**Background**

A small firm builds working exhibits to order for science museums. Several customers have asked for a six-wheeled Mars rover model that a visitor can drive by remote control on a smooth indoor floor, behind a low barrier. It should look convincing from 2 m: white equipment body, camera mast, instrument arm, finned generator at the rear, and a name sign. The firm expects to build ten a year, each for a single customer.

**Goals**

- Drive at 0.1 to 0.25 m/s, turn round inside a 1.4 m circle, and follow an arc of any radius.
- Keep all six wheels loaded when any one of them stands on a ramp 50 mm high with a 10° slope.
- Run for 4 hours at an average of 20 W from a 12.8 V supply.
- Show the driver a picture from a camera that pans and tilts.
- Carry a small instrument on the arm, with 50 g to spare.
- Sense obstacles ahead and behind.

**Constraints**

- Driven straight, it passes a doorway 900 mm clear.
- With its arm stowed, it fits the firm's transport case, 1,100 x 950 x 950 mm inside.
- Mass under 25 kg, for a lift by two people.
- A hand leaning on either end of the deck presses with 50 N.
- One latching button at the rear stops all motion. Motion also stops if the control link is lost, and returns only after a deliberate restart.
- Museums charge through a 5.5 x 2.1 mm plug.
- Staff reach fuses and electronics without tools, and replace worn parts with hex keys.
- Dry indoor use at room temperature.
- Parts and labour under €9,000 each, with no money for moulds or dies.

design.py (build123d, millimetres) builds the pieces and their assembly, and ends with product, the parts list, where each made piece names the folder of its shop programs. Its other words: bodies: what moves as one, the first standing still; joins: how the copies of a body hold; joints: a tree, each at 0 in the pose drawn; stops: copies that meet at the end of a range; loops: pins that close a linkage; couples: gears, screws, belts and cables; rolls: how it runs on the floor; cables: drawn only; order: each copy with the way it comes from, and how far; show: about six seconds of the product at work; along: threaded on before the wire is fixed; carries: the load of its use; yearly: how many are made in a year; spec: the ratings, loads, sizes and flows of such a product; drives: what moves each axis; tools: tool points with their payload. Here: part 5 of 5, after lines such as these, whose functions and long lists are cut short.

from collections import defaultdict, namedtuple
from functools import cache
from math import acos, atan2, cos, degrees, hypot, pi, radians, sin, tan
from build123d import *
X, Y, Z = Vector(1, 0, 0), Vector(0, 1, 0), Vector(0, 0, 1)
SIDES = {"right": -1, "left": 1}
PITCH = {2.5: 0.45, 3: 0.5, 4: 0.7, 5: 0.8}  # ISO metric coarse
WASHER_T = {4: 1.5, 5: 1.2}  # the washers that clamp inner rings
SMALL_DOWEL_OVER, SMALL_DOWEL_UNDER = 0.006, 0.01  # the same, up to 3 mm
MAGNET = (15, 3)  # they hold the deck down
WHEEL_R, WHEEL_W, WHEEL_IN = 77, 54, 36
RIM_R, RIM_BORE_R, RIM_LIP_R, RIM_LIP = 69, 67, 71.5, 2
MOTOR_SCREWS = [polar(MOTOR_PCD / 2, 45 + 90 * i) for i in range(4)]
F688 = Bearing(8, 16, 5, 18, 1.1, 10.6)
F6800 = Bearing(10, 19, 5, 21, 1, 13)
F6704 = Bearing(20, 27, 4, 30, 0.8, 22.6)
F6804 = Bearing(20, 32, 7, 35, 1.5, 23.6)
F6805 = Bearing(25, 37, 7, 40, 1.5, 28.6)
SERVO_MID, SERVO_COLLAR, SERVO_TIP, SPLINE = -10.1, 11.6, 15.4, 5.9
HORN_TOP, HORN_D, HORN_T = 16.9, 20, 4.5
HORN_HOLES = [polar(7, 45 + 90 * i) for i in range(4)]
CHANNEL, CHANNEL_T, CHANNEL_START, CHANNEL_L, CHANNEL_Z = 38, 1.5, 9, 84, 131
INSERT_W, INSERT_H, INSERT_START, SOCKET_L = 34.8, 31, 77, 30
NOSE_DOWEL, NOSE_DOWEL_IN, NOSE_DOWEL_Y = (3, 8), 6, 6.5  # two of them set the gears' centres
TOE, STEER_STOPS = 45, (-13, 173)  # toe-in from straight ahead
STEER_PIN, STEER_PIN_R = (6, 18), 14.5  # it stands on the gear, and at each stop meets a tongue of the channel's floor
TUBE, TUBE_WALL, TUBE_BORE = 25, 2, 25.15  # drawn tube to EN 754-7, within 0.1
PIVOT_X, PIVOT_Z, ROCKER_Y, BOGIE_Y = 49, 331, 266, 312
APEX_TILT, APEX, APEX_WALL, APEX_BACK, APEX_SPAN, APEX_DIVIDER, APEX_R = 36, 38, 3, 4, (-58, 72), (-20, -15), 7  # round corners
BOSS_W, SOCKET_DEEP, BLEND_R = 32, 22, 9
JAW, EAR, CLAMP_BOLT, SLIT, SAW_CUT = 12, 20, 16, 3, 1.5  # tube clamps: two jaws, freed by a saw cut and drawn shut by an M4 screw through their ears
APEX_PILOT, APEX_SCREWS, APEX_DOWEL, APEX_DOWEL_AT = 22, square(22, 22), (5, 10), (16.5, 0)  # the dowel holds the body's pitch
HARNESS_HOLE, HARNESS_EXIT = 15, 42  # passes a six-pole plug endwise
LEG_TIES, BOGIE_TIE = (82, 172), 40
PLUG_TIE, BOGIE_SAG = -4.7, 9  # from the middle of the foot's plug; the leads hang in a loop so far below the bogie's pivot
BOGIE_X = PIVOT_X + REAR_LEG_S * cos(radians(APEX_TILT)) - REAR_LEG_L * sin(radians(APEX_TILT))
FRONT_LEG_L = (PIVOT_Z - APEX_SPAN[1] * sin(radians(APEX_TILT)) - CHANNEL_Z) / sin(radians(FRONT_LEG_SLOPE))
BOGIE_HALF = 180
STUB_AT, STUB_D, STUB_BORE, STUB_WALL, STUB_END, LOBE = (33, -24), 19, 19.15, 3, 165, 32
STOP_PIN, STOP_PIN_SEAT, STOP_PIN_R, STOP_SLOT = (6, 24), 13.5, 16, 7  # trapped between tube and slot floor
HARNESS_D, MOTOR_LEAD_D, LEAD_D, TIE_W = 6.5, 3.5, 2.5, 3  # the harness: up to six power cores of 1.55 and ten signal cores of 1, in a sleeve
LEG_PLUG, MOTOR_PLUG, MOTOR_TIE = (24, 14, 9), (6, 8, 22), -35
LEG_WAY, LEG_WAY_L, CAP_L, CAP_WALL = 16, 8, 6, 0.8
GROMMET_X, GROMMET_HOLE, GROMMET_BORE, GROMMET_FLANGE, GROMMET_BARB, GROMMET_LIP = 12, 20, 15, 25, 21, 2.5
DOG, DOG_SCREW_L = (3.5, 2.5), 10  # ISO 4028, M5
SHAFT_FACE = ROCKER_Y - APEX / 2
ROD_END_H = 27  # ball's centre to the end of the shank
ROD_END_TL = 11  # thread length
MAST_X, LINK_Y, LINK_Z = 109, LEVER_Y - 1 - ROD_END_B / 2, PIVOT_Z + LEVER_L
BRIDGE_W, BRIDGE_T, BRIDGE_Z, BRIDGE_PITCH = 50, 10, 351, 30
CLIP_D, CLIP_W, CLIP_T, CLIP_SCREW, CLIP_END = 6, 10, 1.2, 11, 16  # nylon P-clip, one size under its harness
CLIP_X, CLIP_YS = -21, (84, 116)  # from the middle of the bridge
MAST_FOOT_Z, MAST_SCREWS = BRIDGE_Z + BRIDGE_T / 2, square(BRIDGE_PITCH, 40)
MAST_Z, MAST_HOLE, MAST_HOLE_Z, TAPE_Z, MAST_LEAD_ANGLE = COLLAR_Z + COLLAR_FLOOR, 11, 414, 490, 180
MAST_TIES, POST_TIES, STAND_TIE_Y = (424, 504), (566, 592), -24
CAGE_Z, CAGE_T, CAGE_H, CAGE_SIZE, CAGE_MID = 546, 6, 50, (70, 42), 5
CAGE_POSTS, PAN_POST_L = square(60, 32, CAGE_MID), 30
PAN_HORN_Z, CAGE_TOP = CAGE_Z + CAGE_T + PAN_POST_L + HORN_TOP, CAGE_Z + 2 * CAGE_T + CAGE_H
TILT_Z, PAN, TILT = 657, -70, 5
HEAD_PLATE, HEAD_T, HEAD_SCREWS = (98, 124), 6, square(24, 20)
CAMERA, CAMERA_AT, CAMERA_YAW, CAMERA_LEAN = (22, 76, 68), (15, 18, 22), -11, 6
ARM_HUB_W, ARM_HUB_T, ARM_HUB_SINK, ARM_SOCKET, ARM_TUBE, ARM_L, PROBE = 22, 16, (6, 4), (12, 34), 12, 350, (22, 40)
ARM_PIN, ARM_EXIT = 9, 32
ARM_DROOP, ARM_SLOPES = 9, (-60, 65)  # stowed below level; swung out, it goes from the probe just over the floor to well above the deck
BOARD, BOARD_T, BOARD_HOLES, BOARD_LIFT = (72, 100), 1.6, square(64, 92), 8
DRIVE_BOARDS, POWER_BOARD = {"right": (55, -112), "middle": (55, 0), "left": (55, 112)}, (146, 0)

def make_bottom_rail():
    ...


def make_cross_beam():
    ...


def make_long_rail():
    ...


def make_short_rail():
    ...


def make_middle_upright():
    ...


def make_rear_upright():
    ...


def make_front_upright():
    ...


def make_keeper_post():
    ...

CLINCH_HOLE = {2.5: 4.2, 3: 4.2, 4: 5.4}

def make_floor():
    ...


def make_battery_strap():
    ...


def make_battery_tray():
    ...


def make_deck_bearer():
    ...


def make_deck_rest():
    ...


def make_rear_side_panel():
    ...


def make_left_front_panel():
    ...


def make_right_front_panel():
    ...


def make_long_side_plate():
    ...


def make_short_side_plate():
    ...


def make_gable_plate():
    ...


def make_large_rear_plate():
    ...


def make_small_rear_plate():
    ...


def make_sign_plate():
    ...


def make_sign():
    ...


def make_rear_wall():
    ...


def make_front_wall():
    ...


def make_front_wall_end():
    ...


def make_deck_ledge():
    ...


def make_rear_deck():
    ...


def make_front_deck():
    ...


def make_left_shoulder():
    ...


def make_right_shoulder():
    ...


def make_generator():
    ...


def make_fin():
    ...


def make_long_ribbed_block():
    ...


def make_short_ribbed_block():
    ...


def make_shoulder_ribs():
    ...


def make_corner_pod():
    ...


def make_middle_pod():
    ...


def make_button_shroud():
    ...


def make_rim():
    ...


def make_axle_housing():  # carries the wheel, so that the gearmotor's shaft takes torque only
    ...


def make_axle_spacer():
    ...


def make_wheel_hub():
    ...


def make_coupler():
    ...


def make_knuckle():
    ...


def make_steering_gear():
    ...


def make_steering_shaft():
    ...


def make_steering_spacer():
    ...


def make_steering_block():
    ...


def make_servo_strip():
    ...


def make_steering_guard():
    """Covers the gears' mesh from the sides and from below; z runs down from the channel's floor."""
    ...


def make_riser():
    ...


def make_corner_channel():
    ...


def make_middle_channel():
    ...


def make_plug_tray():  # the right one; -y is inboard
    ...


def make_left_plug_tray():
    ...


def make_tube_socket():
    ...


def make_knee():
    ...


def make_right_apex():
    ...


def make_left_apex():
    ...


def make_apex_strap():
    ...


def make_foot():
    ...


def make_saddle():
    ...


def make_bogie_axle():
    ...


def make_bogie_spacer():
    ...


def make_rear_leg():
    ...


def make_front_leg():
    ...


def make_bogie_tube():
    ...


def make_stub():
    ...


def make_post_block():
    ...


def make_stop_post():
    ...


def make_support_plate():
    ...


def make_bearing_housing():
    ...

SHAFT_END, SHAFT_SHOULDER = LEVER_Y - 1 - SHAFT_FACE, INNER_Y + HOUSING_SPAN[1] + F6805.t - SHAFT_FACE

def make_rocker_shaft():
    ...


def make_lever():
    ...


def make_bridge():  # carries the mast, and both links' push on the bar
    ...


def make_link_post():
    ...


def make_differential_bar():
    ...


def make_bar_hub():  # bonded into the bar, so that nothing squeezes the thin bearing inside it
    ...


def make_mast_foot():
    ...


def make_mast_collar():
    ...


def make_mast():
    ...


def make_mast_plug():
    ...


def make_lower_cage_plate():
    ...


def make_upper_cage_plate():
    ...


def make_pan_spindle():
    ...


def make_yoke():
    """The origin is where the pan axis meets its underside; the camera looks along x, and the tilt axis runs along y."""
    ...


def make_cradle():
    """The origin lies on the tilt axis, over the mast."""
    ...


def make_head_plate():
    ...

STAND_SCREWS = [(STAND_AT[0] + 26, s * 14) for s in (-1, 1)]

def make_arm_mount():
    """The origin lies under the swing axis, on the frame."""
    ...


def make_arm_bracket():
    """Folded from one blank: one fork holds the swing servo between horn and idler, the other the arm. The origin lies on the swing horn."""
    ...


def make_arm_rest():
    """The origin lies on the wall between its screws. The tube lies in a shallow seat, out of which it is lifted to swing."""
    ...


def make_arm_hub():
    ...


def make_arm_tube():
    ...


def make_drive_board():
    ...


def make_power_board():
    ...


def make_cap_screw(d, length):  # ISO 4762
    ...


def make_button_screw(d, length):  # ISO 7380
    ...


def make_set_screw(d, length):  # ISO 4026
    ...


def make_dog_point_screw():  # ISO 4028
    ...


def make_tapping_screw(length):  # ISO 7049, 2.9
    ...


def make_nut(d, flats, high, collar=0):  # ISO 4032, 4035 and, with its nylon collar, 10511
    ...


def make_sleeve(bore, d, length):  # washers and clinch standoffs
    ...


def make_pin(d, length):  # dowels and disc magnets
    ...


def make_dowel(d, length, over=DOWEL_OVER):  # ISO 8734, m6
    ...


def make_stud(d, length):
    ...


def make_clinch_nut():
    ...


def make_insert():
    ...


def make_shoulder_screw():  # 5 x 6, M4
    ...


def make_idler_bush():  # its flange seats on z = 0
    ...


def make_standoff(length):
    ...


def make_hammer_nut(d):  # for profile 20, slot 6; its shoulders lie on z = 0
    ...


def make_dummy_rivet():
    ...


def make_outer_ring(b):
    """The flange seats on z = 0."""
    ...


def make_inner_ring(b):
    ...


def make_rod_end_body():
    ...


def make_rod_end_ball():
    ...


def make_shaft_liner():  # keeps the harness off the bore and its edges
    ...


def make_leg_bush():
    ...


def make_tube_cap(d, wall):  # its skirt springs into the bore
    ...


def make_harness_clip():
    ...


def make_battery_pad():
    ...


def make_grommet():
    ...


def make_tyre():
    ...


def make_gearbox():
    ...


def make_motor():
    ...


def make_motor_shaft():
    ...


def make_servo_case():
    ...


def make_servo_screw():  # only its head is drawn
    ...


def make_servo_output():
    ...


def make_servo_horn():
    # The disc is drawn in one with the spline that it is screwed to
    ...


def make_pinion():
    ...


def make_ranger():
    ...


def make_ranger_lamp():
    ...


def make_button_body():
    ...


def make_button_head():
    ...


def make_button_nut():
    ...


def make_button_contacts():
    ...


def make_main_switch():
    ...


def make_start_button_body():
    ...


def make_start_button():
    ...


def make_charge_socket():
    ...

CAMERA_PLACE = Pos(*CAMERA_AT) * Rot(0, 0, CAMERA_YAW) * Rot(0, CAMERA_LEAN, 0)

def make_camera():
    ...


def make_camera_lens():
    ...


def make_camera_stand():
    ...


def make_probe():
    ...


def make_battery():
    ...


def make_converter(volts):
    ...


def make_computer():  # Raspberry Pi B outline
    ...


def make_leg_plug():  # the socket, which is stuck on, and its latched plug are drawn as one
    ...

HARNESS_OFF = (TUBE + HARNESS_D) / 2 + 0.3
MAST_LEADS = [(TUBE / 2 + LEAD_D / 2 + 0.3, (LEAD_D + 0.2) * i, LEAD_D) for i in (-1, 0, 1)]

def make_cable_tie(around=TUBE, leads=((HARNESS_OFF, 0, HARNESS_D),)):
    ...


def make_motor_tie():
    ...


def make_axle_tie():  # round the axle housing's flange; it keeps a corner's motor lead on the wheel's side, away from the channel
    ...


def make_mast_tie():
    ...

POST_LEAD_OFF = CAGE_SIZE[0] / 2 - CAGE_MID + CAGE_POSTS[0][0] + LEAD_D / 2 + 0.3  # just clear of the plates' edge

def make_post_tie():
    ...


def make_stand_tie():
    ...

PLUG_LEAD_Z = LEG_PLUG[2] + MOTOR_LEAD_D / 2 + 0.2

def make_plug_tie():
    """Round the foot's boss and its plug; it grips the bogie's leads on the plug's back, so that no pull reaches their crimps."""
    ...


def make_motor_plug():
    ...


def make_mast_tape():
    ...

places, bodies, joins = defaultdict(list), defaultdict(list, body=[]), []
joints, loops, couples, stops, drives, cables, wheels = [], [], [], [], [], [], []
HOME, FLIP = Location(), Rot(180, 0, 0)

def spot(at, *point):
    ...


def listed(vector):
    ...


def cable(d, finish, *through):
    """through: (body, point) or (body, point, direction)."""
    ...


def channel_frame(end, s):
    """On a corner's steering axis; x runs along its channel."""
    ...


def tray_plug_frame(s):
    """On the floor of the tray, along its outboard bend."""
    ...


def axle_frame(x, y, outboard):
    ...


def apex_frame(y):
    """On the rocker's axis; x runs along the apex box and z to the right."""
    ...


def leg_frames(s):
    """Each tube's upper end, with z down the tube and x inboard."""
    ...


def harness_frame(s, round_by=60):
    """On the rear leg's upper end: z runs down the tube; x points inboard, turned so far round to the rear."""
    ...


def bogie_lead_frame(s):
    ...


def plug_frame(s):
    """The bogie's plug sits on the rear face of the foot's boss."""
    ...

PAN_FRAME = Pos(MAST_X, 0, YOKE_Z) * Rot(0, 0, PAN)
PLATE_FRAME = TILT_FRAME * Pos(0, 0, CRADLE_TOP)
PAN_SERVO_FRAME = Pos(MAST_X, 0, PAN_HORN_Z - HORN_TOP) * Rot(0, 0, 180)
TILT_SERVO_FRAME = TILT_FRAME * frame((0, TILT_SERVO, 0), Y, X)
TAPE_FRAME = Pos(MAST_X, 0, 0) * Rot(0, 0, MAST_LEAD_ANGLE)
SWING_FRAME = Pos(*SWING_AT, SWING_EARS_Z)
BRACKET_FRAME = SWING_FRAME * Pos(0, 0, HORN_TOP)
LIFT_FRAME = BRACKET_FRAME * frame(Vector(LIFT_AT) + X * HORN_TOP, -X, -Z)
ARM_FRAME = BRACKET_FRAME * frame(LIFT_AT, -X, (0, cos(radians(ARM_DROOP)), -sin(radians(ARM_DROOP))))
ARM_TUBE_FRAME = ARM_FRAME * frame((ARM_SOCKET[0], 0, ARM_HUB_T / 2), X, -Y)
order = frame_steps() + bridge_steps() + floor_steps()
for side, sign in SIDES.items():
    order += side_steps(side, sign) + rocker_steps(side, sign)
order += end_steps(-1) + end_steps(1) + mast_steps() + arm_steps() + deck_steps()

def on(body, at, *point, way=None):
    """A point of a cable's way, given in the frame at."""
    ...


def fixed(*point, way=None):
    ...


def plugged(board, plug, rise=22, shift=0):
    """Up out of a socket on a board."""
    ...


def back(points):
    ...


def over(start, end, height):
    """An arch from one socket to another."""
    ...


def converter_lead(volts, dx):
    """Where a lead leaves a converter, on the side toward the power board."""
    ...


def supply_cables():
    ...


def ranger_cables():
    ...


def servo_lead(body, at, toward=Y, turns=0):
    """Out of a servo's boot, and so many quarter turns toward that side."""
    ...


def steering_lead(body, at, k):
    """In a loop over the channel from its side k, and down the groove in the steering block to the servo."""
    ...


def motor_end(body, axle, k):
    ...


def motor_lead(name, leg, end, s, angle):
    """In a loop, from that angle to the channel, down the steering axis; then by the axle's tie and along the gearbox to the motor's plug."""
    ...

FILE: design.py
def leg_cables(side, s):
    rocker, bogie = f"{side} rocker", f"{side} bogie"
    apex, (_, front_leg), along_leg, plug = apex_frame(s * SHAFT_FACE), leg_frames(s), harness_frame(s), plug_frame(s)
    in_apex = lambda x, y, z, way=None: on(rocker, apex, x, y, -s * z, way=way and (way[0], way[1], -s * way[2]))
    bore = lambda k: [in_apex(0, k * (HARNESS_D / 2 + 0.2), z, (0, 0, 1)) for z in (SHAFT_END - 6, SHAFT_END / 2, -4)]
    clipped = lambda y: [fixed(MAST_X + CLIP_X, s * (y + dy), MAST_FOOT_Z - BRIDGE_T - CLIP_T - CLIP_D / 2, way=Y * s)
                         for dy in (-CLIP_W / 2, CLIP_W / 2)]
    near, far = ("motor 1", "motor 2")[::s]
    rear_start, front_start = plugged(side, near, 80), plugged("middle", far, 80)
    for board, plug_name, start in ((side, far, rear_start), (side, "servo 1", rear_start),
                                    ("middle", "servo 1" if s > 0 else "servo 2", front_start)):
        cable(MOTOR_LEAD_D, "black rubber", *over(plugged(board, plug_name), start[1:], 272))  # a branch of the harness
    cable(HARNESS_D, "ivory rubber", *rear_start, fixed(82, s * 56, 318), *clipped(CLIP_YS[0]), *bore(-1), in_apex(3, -5, 12),
          in_apex(GROMMET_X - 2, 1 - APEX / 2, APEX / 2, (0, -1, 0)), in_apex(-4, -46, 12), in_apex(-30, -68, 3), in_apex(-44, -85, 3.5),
          *[on(rocker, along_leg, HARNESS_OFF, 0, z, way=Z) for z in LEG_TIES], on(rocker, plug, LEG_PLUG[0] / 2, 0, LEG_PLUG[2] / 2, way=-X))
    at, k = channel_frame(1, s), s
    tray = tray_plug_frame(s) * Pos(0, 0, LEG_PLUG[2] / 2)
    leaves = FRONT_LEG_L - HARNESS_EXIT
    cable(HARNESS_D, "red rubber", *front_start, fixed(92, s * 84, 320), *clipped(CLIP_YS[1]), *bore(1),
          in_apex(22, 4, APEX / 2, (1, 0, 0)), on(rocker, front_leg, 0, 0, -LEG_WAY_L, way=Z), on(rocker, front_leg, 0, 0, SOCKET_DEEP, way=Z),
          on(rocker, front_leg, -3, 0, leaves - 22, way=Z), on(rocker, front_leg, 11.5, 0, leaves, way=(1, 0, 0.5)),
          on(rocker, front_leg, 24, 0, leaves + 24, way=Z), on(rocker, at, 96, 25 * k, -3), on(rocker, tray, LEG_PLUG[0] / 2, 0, 0, way=(-1, 0, -0.3)))
    cable(LEAD_D, "orange rubber", on(rocker, tray, -6, 3 * k, LEG_PLUG[2] / 2, way=Z), on(rocker, at, 44, 28 * k, 24), *steering_lead(rocker, at, k))
    cable(MOTOR_LEAD_D, "black rubber", on(rocker, tray, -LEG_PLUG[0] / 2, 0, 0, way=-X), on(rocker, at, 36, 28 * k, 2), on(rocker, at, 23, 19 * k, 32),
          *motor_lead(f"{side} front", rocker, 1, s, 40 * s))
    at, along_tube = channel_frame(-1, s), bogie_lead_frame(s)
    swing = lambda body, dx, y, dz: on(body, HOME, BOGIE_X + dx, s * y, CHANNEL_Z + dz)
    gripped = lambda y: [on(rocker, plug, PLUG_TIE + 6.5, s * y, LEG_PLUG[2], way=(-3, 0, 2)), on(rocker, plug, PLUG_TIE, s * y, PLUG_LEAD_Z, way=-X)]
    to_servo = [on(bogie, at, 58, 8 * s, 28), *steering_lead(bogie, at, s)]
    to_motor = [on(bogie, at, 56, -9 * s, 26), *motor_lead(f"{side} rear", bogie, -1, s, -20 * s)]
    for k, d, finish, rest in ((1, LEAD_D, "orange rubber", to_servo), (-1, MOTOR_LEAD_D, "black rubber", to_motor)):
        loop = [swing(rocker, k - 26, ROCKER_Y - 4 + 2 * k, 12), swing(rocker, -33, ROCKER_Y - 1 + 2 * k, 5 - BOGIE_SAG + k),
                swing(bogie, -31, ROCKER_Y + 10 + 2 * k, 2 * k - BOGIE_SAG), swing(bogie, -26, ROCKER_Y + 28, 5 + 4 * k)]
        cable(d, finish, *gripped(1.8 * k - 1.8), *loop, on(bogie, along_tube, HARNESS_OFF, 1.6 * k * s, BOGIE_TIE, way=Z),
              *[on(bogie, at, INSERT_START + dx, (3 * k - 7) * s, EAR + 4.5 + k) for dx in (SOCKET_L + 2, SOCKET_L / 3)], *rest)
    axle = axle_frame(BOGIE_X + BOGIE_HALF, s * BOGIE_Y, Y * s)
    cable(MOTOR_LEAD_D, "black rubber", *gripped(3.6), swing(rocker, -13, ROCKER_Y + 19, 28), swing(bogie, 2, BOGIE_Y - 14, 27),
          swing(bogie, 28, BOGIE_Y - 16, 28), swing(bogie, 60, BOGIE_Y - 19, -2), swing(bogie, 92, BOGIE_Y - 20, -30),
          swing(bogie, 125, BOGIE_Y - 12, -38), *motor_end(bogie, axle, s))


def head_cables():
    stand = PLATE_FRAME * Pos(0, 0, HEAD_T)
    rear = lambda r, y, z, way=None: on("body", TAPE_FRAME, r, y, z, way=way)
    down_post = lambda x, y: [rear(POST_LEAD_OFF - x, -y, z, -Z) for z in (CAGE_TOP + 2, CAGE_Z - 2)]
    heads = [[on("head", stand * CAMERA_PLACE, -CAMERA[0] / 2, -20, CAMERA[2] - 10, way=-X), on("head", stand * CAMERA_PLACE, -36, -26, 40),
              on("head", stand * CAMERA_PLACE, -24, -22, 10),
              on("head", stand, -36, -18, 16), on("head", stand, -56, -20, -4), on("yoke", PAN_FRAME, -50, -34, 42), *down_post(*CAGE_POSTS[1])],
             [*servo_lead("body", PAN_SERVO_FRAME), rear(22, 0, CAGE_Z + 15, X), rear(33, 0, CAGE_Z + 2, -Z)],
             [*servo_lead("head", TILT_SERVO_FRAME, Y, 2), on("yoke", PAN_FRAME, -22, 0, 28), on("yoke", PAN_FRAME, -48, -18, 24),
              rear(44, 4, CAGE_TOP + 18), *down_post(*CAGE_POSTS[0])]]
    ends = [[fixed(120, 60, 276), *back([converter_lead("5 V", -17)])],
            [fixed(66, 56, 296), *back(plugged("left", "servo 2", 50))], [fixed(52, 66, 304), *back(plugged("left", "servo 3", 50))]]
    for (r, y, d), head, end in zip(MAST_LEADS, heads, ends):
        cable(d, "black rubber", *head, rear(r + 7, 2.5 * y, CAGE_Z - 24), *[rear(r, y, z, -Z) for z in (MAST_TIES[1] + 2, MAST_TIES[0] - 2)],
              rear(r - 6, y, MAST_HOLE_Z - 0.5, (-1, 0, -0.4)),
              *[rear(0, y, z, -Z) for z in (MAST_HOLE_Z - 14, MAST_FOOT_Z, BRIDGE_Z - 2 * BRIDGE_T)], *end)

def arm_cables():
    def inward(k, board, plug):
        return [fixed(288, -188 + 3 * k, 362 + 2 * k, way=-X), fixed(230, -168 + 5 * k, 322 + 2 * k),
                fixed(110, DRIVE_BOARDS[board][1] / 2 - 84 + 6 * k, 292), *back(plugged(board, plug, 60))]

    bracket = lambda *point, way=None: on("arm bracket", BRACKET_FRAME, *point, way=way)
    swing_axis = lambda k: [bracket(0, 0, 16 + 6 * k), on("body", SWING_FRAME, -12, 15 + 3 * k, 12 + 2 * k),
                            on("body", SWING_FRAME, -24, 18 + 3 * k, -10 + 2 * k)]
    cable(LEAD_D, "orange rubber", *servo_lead("body", SWING_FRAME, Y, 2), *inward(-1, "right", "servo 2"))
    cable(LEAD_D, "orange rubber", *servo_lead("arm bracket", LIFT_FRAME, Y, 2), bracket(77, -33, 8), bracket(58, -30, 25), bracket(22, -20, 20),
          *swing_axis(0), *inward(0, "right", "servo 3"))
    in_tube = lambda *point, way=None: on("arm", ARM_TUBE_FRAME, *point, way=way)
    cable(LEAD_D, "black rubber", in_tube(0, 0, ARM_L - 14, way=-Z), in_tube(-2, 0, ARM_EXIT + 14, way=-Z), in_tube(5.5, 0, ARM_EXIT, way=(1, 0, -0.6)),
          in_tube(24, 0, ARM_EXIT - 12), bracket(34, -2, 26), bracket(18, -9, 34), *swing_axis(1), *inward(1, "middle", "probe"))


supply_cables()
ranger_cables()
for side, sign in SIDES.items():
    leg_cables(side, sign)
head_cables()
arm_cables()


def copies(piece, shape):
    return [at * shape for at in places[piece]]


if __name__ == "__main__":
    assembly = Compound(children=[
        *copies("Bottom rail", make_bottom_rail()),  # Bottom rail
        *copies("Middle upright", make_middle_upright()),  # Middle upright
        *copies("Long rail", make_long_rail()),  # Long rail
        *copies("Short rail", make_short_rail()),  # Short rail
        *copies("Rear upright", make_rear_upright()),  # Rear upright
        *copies("Front upright", make_front_upright()),  # Front upright
        *copies("Cross beam", make_cross_beam()),  # Cross beam
        *copies("Keeper post", make_keeper_post()),  # Keeper post
        *copies("Support plate", make_support_plate()),  # Support plate
        *copies("Bearing housing", make_bearing_housing()),  # Bearing housing
        *copies("Rocker shaft", make_rocker_shaft()),  # Rocker shaft
        *copies("Apex dowel", make_dowel(*APEX_DOWEL)),  # Apex dowel
        *copies("Lever", make_lever()),  # Lever
        *copies("Shaft liner", make_shaft_liner()),  # Shaft liner
        *copies("Rod end", make_rod_end_body()),  # Rod end
        *copies("Rod end ball", make_rod_end_ball()),  # Rod end ball
        *copies("Bridge", make_bridge()),  # Bridge
        *copies("Mast foot", make_mast_foot()),  # Mast foot
        *copies("Deck rest", make_deck_rest()),  # Deck rest
        *copies("Harness clip", make_harness_clip()),  # Harness clip
        *copies("Differential bar", make_differential_bar()),  # Differential bar
        *copies("Bar hub", make_bar_hub()),  # Bar hub
        *copies("Link post", make_link_post()),  # Link post
        *copies("Floor", make_floor()),  # Floor
        *copies("Drive board", make_drive_board()),  # Drive board
        *copies("Power board", make_power_board()),  # Power board
        *copies("Computer", make_computer()),  # Computer
        *copies("Converter 6 V", make_converter("6 V")),  # Converter 6 V
        *copies("Converter 5 V", make_converter("5 V")),  # Converter 5 V
        *copies("Battery tray", make_battery_tray()),  # Battery tray
        *copies("Battery", make_battery()),  # Battery
        *copies("Battery strap", make_battery_strap()),  # Battery strap
        *copies("Battery pad", make_battery_pad()),  # Battery pad
        *copies("Rear side panel", make_rear_side_panel()),  # Rear side panel
        *copies("Long side plate", make_long_side_plate()),  # Long side plate
        *copies("Gable plate", make_gable_plate()),  # Gable plate
        *copies("Right front panel", make_right_front_panel()),  # Right front panel
        *copies("Short side plate", make_short_side_plate()),  # Short side plate
        *copies("Right apex", make_right_apex()),  # Right apex
        *copies("Leg bush", make_leg_bush()),  # Leg bush
        *copies("Grommet", make_grommet()),  # Grommet
        *copies("Apex strap", make_apex_strap()),  # Apex strap
        *copies("Rear leg", make_rear_leg()),  # Rear leg
        *copies("Front leg", make_front_leg()),  # Front leg
        *copies("Foot", make_foot()),  # Foot
        *copies("Stub", make_stub()),  # Stub
        *copies("Stub cap", make_tube_cap(STUB_D, STUB_WALL)),  # Stub cap
        *copies("Knee", make_knee()),  # Knee
        *copies("Corner channel", make_corner_channel()),  # Corner channel
        *copies("Plug tray", make_plug_tray()),  # Plug tray
        *copies("Left plug tray", make_left_plug_tray()),  # Left plug tray
        *copies("Leg plug", make_leg_plug()),  # Leg plug
        *copies("Servo case", make_servo_case()),  # Servo case
        *copies("Steering servo case", make_servo_case()),  # Steering servo case
        *copies("Steering servo screw", make_servo_screw()),  # Steering servo screw
        *copies("Servo output", make_servo_output()),  # Servo output
        *copies("Servo screw", make_servo_screw()),  # Servo screw
        *copies("Pinion", make_pinion()),  # Pinion
        *copies("Servo strip", make_servo_strip()),  # Servo strip
        *copies("Steering guard", make_steering_guard()),  # Steering guard
        *copies("Knuckle", make_knuckle()),  # Knuckle
        *copies("Gearbox", make_gearbox()),  # Gearbox
        *copies("Motor", make_motor()),  # Motor
        *copies("Motor shaft", make_motor_shaft()),  # Motor shaft
        *copies("Motor plug", make_motor_plug()),  # Motor plug
        *copies("Motor tie", make_motor_tie()),  # Motor tie
        *copies("Axle tie", make_axle_tie()),  # Axle tie
        *copies("Plug tie", make_plug_tie()),  # Plug tie
        *copies("Coupler", make_coupler()),  # Coupler
        *copies("Axle housing", make_axle_housing()),  # Axle housing
        *copies("Axle spacer", make_axle_spacer()),  # Axle spacer
        *copies("Wheel hub", make_wheel_hub()),  # Wheel hub
        *copies("Rim", make_rim()),  # Rim
        *copies("Tyre", make_tyre()),  # Tyre
        *copies("Steering gear", make_steering_gear()),  # Steering gear
        *copies("Steering shaft", make_steering_shaft()),  # Steering shaft
        *copies("Steering dowel", make_dowel(*STEER_PIN)),  # Steering dowel
        *copies("Steering spacer", make_steering_spacer()),  # Steering spacer
        *copies("Steering block", make_steering_block()),  # Steering block
        *copies("Block dowel", make_dowel(*NOSE_DOWEL, SMALL_DOWEL_OVER)),  # Block dowel
        *copies("Bogie tube", make_bogie_tube()),  # Bogie tube
        *copies("Tube cap", make_tube_cap(TUBE, TUBE_WALL)),  # Tube cap
        *copies("Saddle", make_saddle()),  # Saddle
        *copies("Bogie axle", make_bogie_axle()),  # Bogie axle
        *copies("Bogie spacer", make_bogie_spacer()),  # Bogie spacer
        *copies("Stop dowel", make_dowel(*STOP_PIN)),  # Stop dowel
        *copies("Riser", make_riser()),  # Riser
        *copies("Middle channel", make_middle_channel()),  # Middle channel
        *copies("Tube socket", make_tube_socket()),  # Tube socket
        *copies("Post block", make_post_block()),  # Post block
        *copies("Stop post", make_stop_post()),  # Stop post
        *copies("Cable tie", make_cable_tie()),  # Cable tie
        *copies("Left front panel", make_left_front_panel()),  # Left front panel
        *copies("Left apex", make_left_apex()),  # Left apex
        *copies("Rear wall", make_rear_wall()),  # Rear wall
        *copies("Deck ledge", make_deck_ledge()),  # Deck ledge
        *copies("Large rear plate", make_large_rear_plate()),  # Large rear plate
        *copies("Small rear plate", make_small_rear_plate()),  # Small rear plate
        *copies("Sign plate", make_sign_plate()),  # Sign plate
        *copies("Sign", make_sign()),  # Sign
        *copies("Button shroud", make_button_shroud()),  # Button shroud
        *copies("Stop button body", make_button_body()),  # Stop button body
        *copies("Stop button head", make_button_head()),  # Stop button head
        *copies("Stop button contacts", make_button_contacts()),  # Stop button contacts
        *copies("Corner pod", make_corner_pod()),  # Corner pod
        *copies("Ranger", make_ranger()),  # Ranger
        *copies("Ranger lamp", make_ranger_lamp()),  # Ranger lamp
        *copies("Middle pod", make_middle_pod()),  # Middle pod
        *copies("Front wall", make_front_wall()),  # Front wall
        *copies("Front wall end", make_front_wall_end()),  # Front wall end
        *copies("Main switch", make_main_switch()),  # Main switch
        *copies("Start button body", make_start_button_body()),  # Start button body
        *copies("Start button", make_start_button()),  # Start button
        *copies("Charge socket", make_charge_socket()),  # Charge socket
        *copies("Mast collar", make_mast_collar()),  # Mast collar
        *copies("Mast", make_mast()),  # Mast
        *copies("Mast tape", make_mast_tape()),  # Mast tape
        *copies("Mast tie", make_mast_tie()),  # Mast tie
        *copies("Post tie", make_post_tie()),  # Post tie
        *copies("Stand tie", make_stand_tie()),  # Stand tie
        *copies("Mast plug", make_mast_plug()),  # Mast plug
        *copies("Lower cage plate", make_lower_cage_plate()),  # Lower cage plate
        *copies("Servo horn", make_servo_horn()),  # Servo horn
        *copies("Upper cage plate", make_upper_cage_plate()),  # Upper cage plate
        *copies("Pan spindle", make_pan_spindle()),  # Pan spindle
        *copies("Yoke", make_yoke()),  # Yoke
        *copies("Cradle", make_cradle()),  # Cradle
        *copies("Head plate", make_head_plate()),  # Head plate
        *copies("Camera stand", make_camera_stand()),  # Camera stand
        *copies("Camera", make_camera()),  # Camera
        *copies("Camera lens", make_camera_lens()),  # Camera lens
        *copies("Arm mount", make_arm_mount()),  # Arm mount
        *copies("Arm bracket", make_arm_bracket()),  # Arm bracket
        *copies("Idler bush", make_idler_bush()),  # Idler bush
        *copies("Arm rest", make_arm_rest()),  # Arm rest
        *copies("Arm hub", make_arm_hub()),  # Arm hub
        *copies("Arm tube", make_arm_tube()),  # Arm tube
        *copies("Probe", make_probe()),  # Probe
        *copies("Deck bearer", make_deck_bearer()),  # Deck bearer
        *copies("Rear deck", make_rear_deck()),  # Rear deck
        *copies("Magnet", make_pin(*MAGNET)),  # Magnet
        *copies("Long ribbed block", make_long_ribbed_block()),  # Long ribbed block
        *copies("Right shoulder", make_right_shoulder()),  # Right shoulder
        *copies("Left shoulder", make_left_shoulder()),  # Left shoulder
        *copies("Shoulder ribs", make_shoulder_ribs()),  # Shoulder ribs
        *copies("Generator", make_generator()),  # Generator
        *copies("Fin", make_fin()),  # Fin
        *copies("Front deck", make_front_deck()),  # Front deck
        *copies("Short ribbed block", make_short_ribbed_block()),  # Short ribbed block
        *copies("Bearing 6704 inner ring", make_inner_ring(F6704)),  # Bearing 6704 inner ring
        *copies("Bearing 6704 outer ring", make_outer_ring(F6704)),  # Bearing 6704 outer ring
        *copies("Bearing 6800 inner ring", make_inner_ring(F6800)),  # Bearing 6800 inner ring
        *copies("Bearing 6800 outer ring", make_outer_ring(F6800)),  # Bearing 6800 outer ring
        *copies("Bearing 6805 inner ring", make_inner_ring(F6805)),  # Bearing 6805 inner ring
        *copies("Bearing 6805 outer ring", make_outer_ring(F6805)),  # Bearing 6805 outer ring
        *copies("Bearing 6804 inner ring", make_inner_ring(F6804)),  # Bearing 6804 inner ring
        *copies("Bearing 6804 outer ring", make_outer_ring(F6804)),  # Bearing 6804 outer ring
        *copies("Bearing 688 inner ring", make_inner_ring(F688)),  # Bearing 688 inner ring
        *copies("Bearing 688 outer ring", make_outer_ring(F688)),  # Bearing 688 outer ring
        *copies("Button screw M3x10", make_button_screw(3, 10)),  # Button screw M3x10
        *copies("Button screw M3x12", make_button_screw(3, 12)),  # Button screw M3x12
        *copies("Button screw M3x20", make_button_screw(3, 20)),  # Button screw M3x20
        *copies("Button screw M3x25", make_button_screw(3, 25)),  # Button screw M3x25
        *copies("Button screw M3x30", make_button_screw(3, 30)),  # Button screw M3x30
        *copies("Button screw M3x6", make_button_screw(3, 6)),  # Button screw M3x6
        *copies("Button screw M3x8", make_button_screw(3, 8)),  # Button screw M3x8
        *copies("Button screw M4x10", make_button_screw(4, 10)),  # Button screw M4x10
        *copies("Button screw M4x12", make_button_screw(4, 12)),  # Button screw M4x12
        *copies("Button screw M4x16", make_button_screw(4, 16)),  # Button screw M4x16
        *copies("Button screw M4x30", make_button_screw(4, 30)),  # Button screw M4x30
        *copies("Button screw M4x40", make_button_screw(4, 40)),  # Button screw M4x40
        *copies("Button screw M4x45", make_button_screw(4, 45)),  # Button screw M4x45
        *copies("Button screw M4x6", make_button_screw(4, 6)),  # Button screw M4x6
        *copies("Button screw M4x8", make_button_screw(4, 8)),  # Button screw M4x8
        *copies("Button screw M5x10", make_button_screw(5, 10)),  # Button screw M5x10
        *copies("Button screw M5x12", make_button_screw(5, 12)),  # Button screw M5x12
        *copies("Cap screw M2.5x6", make_cap_screw(2.5, 6)),  # Cap screw M2.5x6
        *copies("Cap screw M3x10", make_cap_screw(3, 10)),  # Cap screw M3x10
        *copies("Cap screw M3x16", make_cap_screw(3, 16)),  # Cap screw M3x16
        *copies("Cap screw M3x8", make_cap_screw(3, 8)),  # Cap screw M3x8
        *copies("Cap screw M4x10", make_cap_screw(4, 10)),  # Cap screw M4x10
        *copies("Cap screw M5x12", make_cap_screw(5, 12)),  # Cap screw M5x12
        *copies("Cap screw M5x16", make_cap_screw(5, 16)),  # Cap screw M5x16
        *copies("Cap screw M5x20", make_cap_screw(5, 20)),  # Cap screw M5x20
        *copies("Cap screw M5x25", make_cap_screw(5, 25)),  # Cap screw M5x25
        *copies("Cap screw M5x40", make_cap_screw(5, 40)),  # Cap screw M5x40
        *copies("Cap screw M5x45", make_cap_screw(5, 45)),  # Cap screw M5x45
        *copies("Clinch nut M4", make_clinch_nut()),  # Clinch nut M4
        *copies("Dog point screw", make_dog_point_screw()),  # Dog point screw
        *copies("Dummy rivet", make_dummy_rivet()),  # Dummy rivet
        *copies("Hammer nut M3", make_hammer_nut(3)),  # Hammer nut M3
        *copies("Hammer nut M4", make_hammer_nut(4)),  # Hammer nut M4
        *copies("Hammer nut M5", make_hammer_nut(5)),  # Hammer nut M5
        *copies("Insert M4", make_insert()),  # Insert M4
        *copies("Lock nut M3", make_nut(3, 5.5, 2.4, 4)),  # Lock nut M3
        *copies("Lock nut M4", make_nut(4, 7, 3.2, 5)),  # Lock nut M4
        *copies("Lock nut M5", make_nut(5, 8, 4.7, 6.2)),  # Lock nut M5
        *copies("Set screw M4x5", make_set_screw(4, 5)),  # Set screw M4x5
        *copies("Shoulder screw", make_shoulder_screw()),  # Shoulder screw
        *copies("Socket nut", make_nut(8, 11, 2)),  # Socket nut
        *copies("Standoff M2.5x8", make_sleeve(2.5, CLINCH_HOLE[2.5], BOARD_LIFT)),  # Standoff M2.5x8
        *copies("Standoff M3x30", make_standoff(PAN_POST_L)),  # Standoff M3x30
        *copies("Standoff M3x50", make_standoff(CAGE_H)),  # Standoff M3x50
        *copies("Standoff M3x8", make_sleeve(3, CLINCH_HOLE[3], BOARD_LIFT)),  # Standoff M3x8
        *copies("Stop button nut", make_button_nut()),  # Stop button nut
        *copies("Stud M5x25", make_stud(5, 25)),  # Stud M5x25
        *copies("Switch nut", make_nut(12, 15, 2.5)),  # Switch nut
        *copies("Tapping screw 2.9x13", make_tapping_screw(13)),  # Tapping screw 2.9x13
        *copies("Tapping screw 2.9x9.5", make_tapping_screw(9.5)),  # Tapping screw 2.9x9.5
        *copies("Thin nut M5", make_nut(5, 8, 2.5)),  # Thin nut M5
        *copies("Washer M4", make_sleeve(4.3, 10.5, WASHER_T[4])),  # Washer M4
        *copies("Washer M5", make_sleeve(5.3, 10, 1)),  # Washer M5
        *copies("Washer M5 wide", make_sleeve(5.3, 12.5, WASHER_T[5])),  # Washer M5 wide
        *copies("White screw M3x10", make_button_screw(3, 10)),  # White screw M3x10
        *copies("White screw M3x8", make_button_screw(3, 8)),  # White screw M3x8
    ])


def made(material, finish, *names):
    return {name: {"folder": name.lower().replace(" ", "_"), "material": material, "finish": finish} for name in names}


def thread(d, start, end, male=False, pitch=None):
    return {"male": male, "d": d, "pitch": pitch or PITCH[d], "from": list(start), "to": list(end)}


def bought(name, material, finish, grams, *threads):
    return {"bought": name, "material": material, "finish": finish, "grams": grams, **({"threads": list(threads)} if threads else {})}


STANDARDS = {"Cap screw": "ISO4762", "Button screw": "ISO7380", "Set screw": "ISO4026", "Lock nut": "ISO10511", "Thin nut": "ISO4035",
             "Tapping screw": "TAPPING", "Clinch nut": "CLINCH"}
GEARMOTOR = "planetary gear motor 32 mm, 12 V, 264:1, 23 rpm, 1.2 N m, with Hall encoder"
SERVO = "hobby servo standard 60 g, digital, 270 deg, 6 V, 2 N m"
STEERING_SERVO = "hobby servo standard 65 g, digital, steel gears, two-turn winch type, 720 deg, with position output, 6 V, 3.2 N m"
STOP_BUTTON = "emergency stop button 22 mm, 30 mm head, twist release, 1 NC"
START_BUTTON = "panel push button 12 mm, momentary, flush, 2 A"
SONAR = "ultrasonic ranger 5 V 0.15 W, 46 x 21"
WIRELESS_CAMERA = "wireless network camera 5 V 2.5 W on its stand"
BALL_JOINT = "female rod end M5, right-hand, bore 5, 5.3 kN"

pieces = {
    **made("aluminium 6063-T6", "aluminium", "Bottom rail", "Cross beam", "Long rail", "Short rail", "Middle upright", "Rear upright",
           "Front upright", "Knuckle"),
    **made("aluminium 5052-H32", "aluminium", "Floor", "Battery tray", "Battery strap", "Support plate", "Corner channel", "Middle channel",
           "Plug tray", "Left plug tray", "Arm bracket", "Deck bearer", "Deck rest", "Apex strap"),
    **made("aluminium 6061-T6", "polished aluminium", "Rear leg", "Front leg", "Bogie tube", "Stub", "Mast", "Arm tube"),
    **made("aluminium 6061-T6", "aluminium", "Rim", "Right apex", "Left apex", "Foot", "Saddle", "Knee", "Tube socket", "Post block", "Riser",
           "Steering gear", "Bearing housing", "Bridge", "Bar hub", "Mast foot", "Mast collar", "Mast plug", "Pan spindle", "Arm hub",
           "Axle housing", "Axle spacer", "Steering spacer", "Bogie spacer", "Keeper post", "Servo strip", "Steering guard"),
    **made("aluminium 6061-T6", "#1c1c1c anodised aluminium", "Steering block", "Lower cage plate", "Upper cage plate"),
    **made("aluminium 6061-T6", "#b8962e anodised aluminium", "Differential bar"),
    **made("aluminium 7075-T6", "aluminium", "Wheel hub", "Rocker shaft", "Lever", "Link post"),
    **made("stainless steel 303", "stainless steel", "Coupler", "Steering shaft", "Bogie axle"),
    **made("acetal (POM)", "light grey plastic", "Stop post"),
    **made("ABS", "white plastic", "Rear side panel", "Left front panel", "Right front panel", "Rear wall", "Front wall", "Rear deck", "Front deck",
           "Deck ledge", "Long side plate", "Short side plate", "Gable plate", "Large rear plate", "Small rear plate", "Sign plate", "Sign",
           "Head plate", "Front wall end"),
    **made("ABS", "black plastic", "Fin"),
    **made("PA12", "white paint", "Left shoulder", "Right shoulder"),
    **made("PA12", "#4a4c4a paint", "Generator", "Corner pod", "Middle pod", "Button shroud"),
    **made("PA12", "black plastic", "Long ribbed block", "Short ribbed block", "Shoulder ribs", "Yoke", "Cradle", "Arm mount", "Arm rest"),
    **made("FR4", "green", "Drive board", "Power board"),
    **{name: {"bought": f"{code} {name.split()[-1]}", "finish": "zinc steel"}
       for name in places for kind, code in STANDARDS.items() if name.startswith(kind)},
    **{name: {"bought": f"ISO7380 {name.split()[-1]}", "finish": "white paint"} for name in places if name.startswith("White screw")},
    **{f"Bearing {size} {ring} ring": bought(f"flanged ball bearing F{size}ZZ {b.d} x {b.D} x {b.B}", "bearing steel", "steel",
                                             round(grams * share, 1))
       for size, b, grams in ((688, F688, 4), (6800, F6800, 6), (6805, F6805, 24), (6704, F6704, 6.5), (6804, F6804, 19))
       for ring, share in (("outer", 0.7), ("inner", 0.3))},
    **{f"Hammer nut M{d}": bought(f"hammer nut for profile 20, slot 6, M{d}, steel", "mild steel", "zinc steel", grams,
                                  thread(d, (0, 0, 1.3), (0, 0, -3.1))) for d, grams in ((3, 1.4), (4, 1.4), (5, 0.9))},
    **{f"Standoff M3x{n}": bought(f"hexagon standoff M3 x {n}, female-female, aluminium", "aluminium", "aluminium", round(0.065 * n, 1),
                                  thread(3, (0, 0, 0), (0, 0, 8)), thread(3, (0, 0, n), (0, 0, n - 8))) for n in (CAGE_H, PAN_POST_L)},
    "Standoff M3x8": {"bought": "STANDOFF M3x8"},
    "Standoff M2.5x8": {"bought": "STANDOFF M2.5x8"},
    "Washer M4": bought("washer 4.3 x 10.5 x 1.5", "stainless steel", "stainless steel", 0.9),
    "Washer M5": {"bought": "ISO7089 M5"},
    "Washer M5 wide": bought("washer 5.3 x 12.5 x 1.2", "stainless steel", "stainless steel", 1),
    "Dog point screw": bought("set screw with dog point ISO 4028 M5 x 10, 45H", "alloy steel", "blackened steel", 1,
                              thread(5, (0, 0, 0), (0, 0, DOG[1] - DOG_SCREW_L), True)),
    "Stud M5x25": {"bought": "ROD M5x25"},
    **{name: bought(f"hardened dowel pin {d} m6 x {length}, steel, ISO 8734", "hardened steel, 60 HRC", "ground steel", grams)
       for name, (d, length), grams in (("Stop dowel", STOP_PIN, 5.3), ("Steering dowel", STEER_PIN, 4), ("Apex dowel", APEX_DOWEL, 1.5),
                                        ("Block dowel", NOSE_DOWEL, 0.44))},
    "Magnet": {"bought": "MAGNET 15x3"},
    "Insert M4": {"bought": "INSERT M4x6"},
    "Shoulder screw": bought("shoulder screw 5 x 6, M4", "stainless steel", "stainless steel", 3, thread(4, (0, 0, -6), (0, 0, -12), True)),
    "Idler bush": bought("flanged plain bush 5 x 7 x 5, flange 11, plastic", "PA6", "dark grey plastic", 0.2),
    "Dummy rivet": bought("model-maker's round-head rivet 2.5 x 4.5, white styrene", "PS", "white plastic", 0.04),
    **{name: bought(f"cable tie 3 x {length}, black nylon", "PA6", "black plastic", grams)
       for name, length, grams in (("Cable tie", 150, 0.5), ("Axle tie", 150, 0.5), ("Mast tie", 150, 0.5), ("Post tie", 100, 0.3),
                                   ("Stand tie", 300, 1))},
    "Motor tie": bought("cable tie 3 x 150, natural nylon", "PA6", "white plastic", 0.5),
    "Plug tie": bought("cable tie 3 x 200, natural nylon", "PA6", "white plastic", 0.7),
    "Grommet": bought("push-in cable grommet for a 20 hole in a 3 wall, bore 15, EPDM", "rubber", "black rubber", 1.5),
    "Harness clip": {**bought("nylon P-clip 6 mm, 10 wide, M4, black", "PA6", "black plastic", 0.5), "flexible": True},
    "Tube cap": {**bought("push-in cap for a 21 bore, LDPE", "PE", "grey plastic", 0.6), "flexible": True},
    "Stub cap": {**bought("push-in cap for a 13 bore, LDPE", "PE", "grey plastic", 0.4), "flexible": True},
    "Leg bush": bought("cable bush 14.9 x 15.9 x 8, PVC", "PVC", "black plastic", 0.3),
    "Battery pad": bought("self-adhesive foam strip 24 x 5, EPDM, 140 long", "foam", "black rubber", 2),
    "Shaft liner": bought("insulating sleeve 18 x 18.9, PVC, cut to length", "PVC", "white plastic", 2.7),
    "Mast tape": bought("PVC insulating tape 18 mm, black", "PVC", "black plastic", 1),
    "Rod end": bought(BALL_JOINT, "zinc steel", "zinc steel", 12.2, thread(5, (0, 0, -ROD_END_H), (0, 0, ROD_END_TL - ROD_END_H))),
    "Rod end ball": bought(BALL_JOINT, "bearing steel", "chrome", 3.8),
    "Tyre": bought("model tyre 154 x 52 for a 138 rim, wedge tread", "rubber", "#a58b4f rubber", 150),
    "Gearbox": bought(GEARMOTOR, "steel", "steel", 125, *[thread(3, (x, y, 0), (x, y, -5)) for x, y in MOTOR_SCREWS]),
    "Motor": bought(GEARMOTOR, "steel", "zinc steel", 95),
    "Motor plug": bought(GEARMOTOR, "PA6", "white plastic", 1.5),
    "Motor shaft": bought(GEARMOTOR, "steel", "steel", 5),
    "Servo case": bought(SERVO, "PA6-GF30", "black plastic", 58.5),
    "Servo screw": bought(SERVO, "steel", "zinc steel", 0.07),
    "Steering servo case": bought(STEERING_SERVO, "PA6-GF30", "black plastic", 63.5),
    "Steering servo screw": bought(STEERING_SERVO, "steel", "zinc steel", 0.07),
    "Servo output": bought(STEERING_SERVO, "steel", "steel", 1.2, thread(3, (0, 0, SERVO_TIP), (0, 0, SERVO_TIP - 5))),
    "Servo horn": bought(SERVO, "aluminium", "aluminium", 5, *[thread(3, (x, y, HORN_TOP), (x, y, HORN_TOP - HORN_T)) for x, y in HORN_HOLES]),
    "Pinion": bought("servo pinion, module 1, 20 teeth, for a 25-tooth spline", "brass", "brass", 13),
    "Ranger": bought(SONAR, "aluminium", "aluminium", 9),
    "Ranger lamp": bought(SONAR, "acrylic", "green plastic", 0.01),
    "Camera": bought(WIRELESS_CAMERA, "ABS", "black plastic", 110),
    "Camera lens": bought(WIRELESS_CAMERA, "glass", "chrome", 1),
    "Camera stand": bought(WIRELESS_CAMERA, "ABS", "white plastic", 35, *[thread(3, (x, y, 0), (x, y, 5)) for x, y in STAND_SCREWS]),
    "Probe": bought("infrared thermometer probe 5 V 0.05 W, 22 x 40", "aluminium", "black plastic", 30),
    "Battery": bought("lithium iron phosphate battery 12.8 V 8 Ah, 20 A, with protection board and thermistor", "ABS", "black plastic", 1080),
    "Converter 6 V": bought("potted DC-DC converter 12 V to 6 V 20 A", "aluminium", "aluminium", 280),
    "Converter 5 V": bought("potted DC-DC converter 12 V to 5 V 5 A", "aluminium", "aluminium", 110),
    "Computer": bought("single-board computer 5 V 5 W with wireless LAN, 85 x 56", "FR4", "green plastic", 46),
    "Leg plug": bought("keyed harness plug and socket, 3 A a pole", "PA6", "white plastic", 5),
    "Main switch": bought("toggle switch 12 V 20 A, M12 bush", "PA6", "chrome", 22, thread(12, (0, 0, 0), (0, 0, 11), True, 0.75)),
    "Switch nut": bought("panel nut M12 x 0.75", "brass", "chrome", 2, thread(12, (0, 0, 0), (0, 0, 2.5), False, 0.75)),
    "Start button body": bought(START_BUTTON, "brass", "chrome", 5, thread(12, (0, 0, 0), (0, 0, -12), True, 0.75)),
    "Start button": bought(START_BUTTON, "brass", "chrome", 0.8),
    "Charge socket": {"bought": "JACK 5.5x2.1"},
    "Socket nut": bought("panel nut M8 x 1", "brass", "chrome", 1, thread(8, (0, 0, 0), (0, 0, 2), False, 1)),
    "Stop button body": bought(STOP_BUTTON, "PA6", "black plastic", 14, thread(22, (0, 0, -13), (0, 0, -0.5), True, 1.5)),
    "Stop button head": bought(STOP_BUTTON, "PA6", "red plastic", 9),
    "Stop button nut": bought(STOP_BUTTON, "PA6", "grey plastic", 4, thread(22, (0, 0, -8), (0, 0, -2), False, 1.5)),
    "Stop button contacts": bought(STOP_BUTTON, "PA6", "grey plastic", 17),
}

STEERED = [f"{side} {end} steering" for side in SIDES for end in ("rear", "front")]
CORNER_WHEELS, TRIP = [name.replace("steering", "wheel") for name in STEERED], 280
TYRE_OFFSET = WHEEL_IN + (WHEEL_W - RIM_LIP) / 2


def corner_moves(steered, rolled):
    """Each corner wheel is driven round its steering axis as it steers, so that its tyre rolls and the servo has no scrub to overcome."""
    turned_by = lambda wheel: degrees(rolled / WHEEL_R) + (1 if "front" in wheel else -1) * steered * TYRE_OFFSET / WHEEL_R
    return {**{name: steered for name in STEERED}, **{wheel: round(turned_by(wheel)) for wheel in CORNER_WHEELS}}


product = {
    "name": "Six-wheeled Mars rover model",
    "yearly": 10,
    "pieces": pieces,
    "bodies": dict(bodies),
    "joins": joins,
    "joints": joints,
    "loops": loops,
    "couples": couples,
    "stops": stops,
    "drives": drives,
    "tools": [{"on": "Probe-1", "at": listed(spot(ARM_FRAME, ARM_SOCKET[0] + ARM_L + PROBE[1], 0, ARM_HUB_T / 2)), "payload_kg": 0.05}],
    "rolls": {"along": [1, 0, 0], "wheels": [w for w in wheels if w[0] not in CORNER_WHEELS]},
    "carries": [{"on": ["Floor-1"], "newtons": 40}],
    # Rails
    #   12.8 V battery, 20 A fuse, main switch: feeds the power board; the charge socket lies before the switch, on a 5 A fuse.
    #   12.8 V drives, 15 A fuse, two 16 A relays in series and a soft start: the three drive boards (1.6 A each at the bridges' limit) and
    #     the 6 V converter (8.8 A with every servo stalled), 13.6 A in all.
    #   6 V, 20 A converter: the eight servos (0.7 A each at rated torque; stalled 2.2 A at the corners, 2 A elsewhere, 16.8 A in all), by a 7 A
    #     fuse and a four-core cable to each drive board. There a switch opens when a servo has drawn 1 A for a second, and behind it each
    #     socket has a shunt and a 0.75 A resetting fuse, which trips at 1.5 A.
    #   5 V, 5 A converter on a 3 A fuse before the relays: computer (1 A) and camera (0.5 A); by USB the drive boards' logic, encoders, rangers and
    #     probe while the relays are open; otherwise each board's own regulator feeds them from the drives' rail.
    #   No plug fits a socket of the power board that is not its own, save the drive boards' three, which are wired alike.
    # Stop: all relay coils are fed through the stop button's two leads, and nothing bridges the main relays. The start button pulls in a holding
    #   relay and the first main relay; the computer closes the second, and a transistor behind it brings the rail up in 13 ms, whatever its load.
    #   The hold drops with the stop button, or when the computer's pulses cease (radio link lost, or hung), and only the start button sets it
    #   again. The computer reads the hold and the rail behind each main relay, and withholds its pulses if a contact has stuck.
    # Loads
    #   Right and left drive board: bridges 1 and 2 with their encoder inputs take that bogie's two motors, servo 1 its steering, by the ivory
    #     harness through the rocker shaft and down the rear leg to the plug on the foot; from there a lead runs to each.
    #   Middle drive board: bridge 1 and servo 2 take the right front corner, bridge 2 and servo 1 the left, by the red harness through
    #     the rocker shaft and the front leg to the plug in the tray; its probe input takes the arm's probe.
    #   Each steering servo's fourth core brings its angle back; the wheels stop when a corner is forced off the angle that is asked.
    #   Servos 2 and 3: arm swing and lift on the right board, by the corner notch; pan and tilt on the left board, down the mast with the camera's lead.
    #   Motor and servo power cores are 0.5 mm2, signal cores 0.14 mm2. Each harness is made up with its plugs and drawn in from the leg's end.
    #   Rangers: one rear and one front on each board, by a grey lead through the wall.
    #   The gearmotors have no brakes: the bridges short them at rest, and after a stop the friction of their gears holds on a level floor.
    "cables": cables,
    "order": order,
    "show": [
        {"move": {**corner_moves(-TOE, 0), "pan": -PAN - 20, "tilt": -TILT - 15, "arm lift": 40}, "seconds": 1.2},
        {"move": {"roll": TRIP, **corner_moves(-TOE, TRIP), "pan": -PAN, "arm swing": 90}, "seconds": 1.8},
        {"move": {"arm lift": -50, "pan": -PAN - 25, "tilt": 24}, "seconds": 1.1},
        {"move": {"arm lift": 2 * ARM_DROOP, "tilt": 0}, "seconds": 0.8},
        {"move": {**corner_moves(0, TRIP), "arm swing": 0, "pan": -PAN + 22}, "seconds": 1.1},
        {"move": {"arm lift": 0, "pan": -PAN + 40}, "seconds": 0.4},
    ],
    "spec": {"grams": 19000, "volts": 12.8, "watts": 20, "run_hours": 4},
}
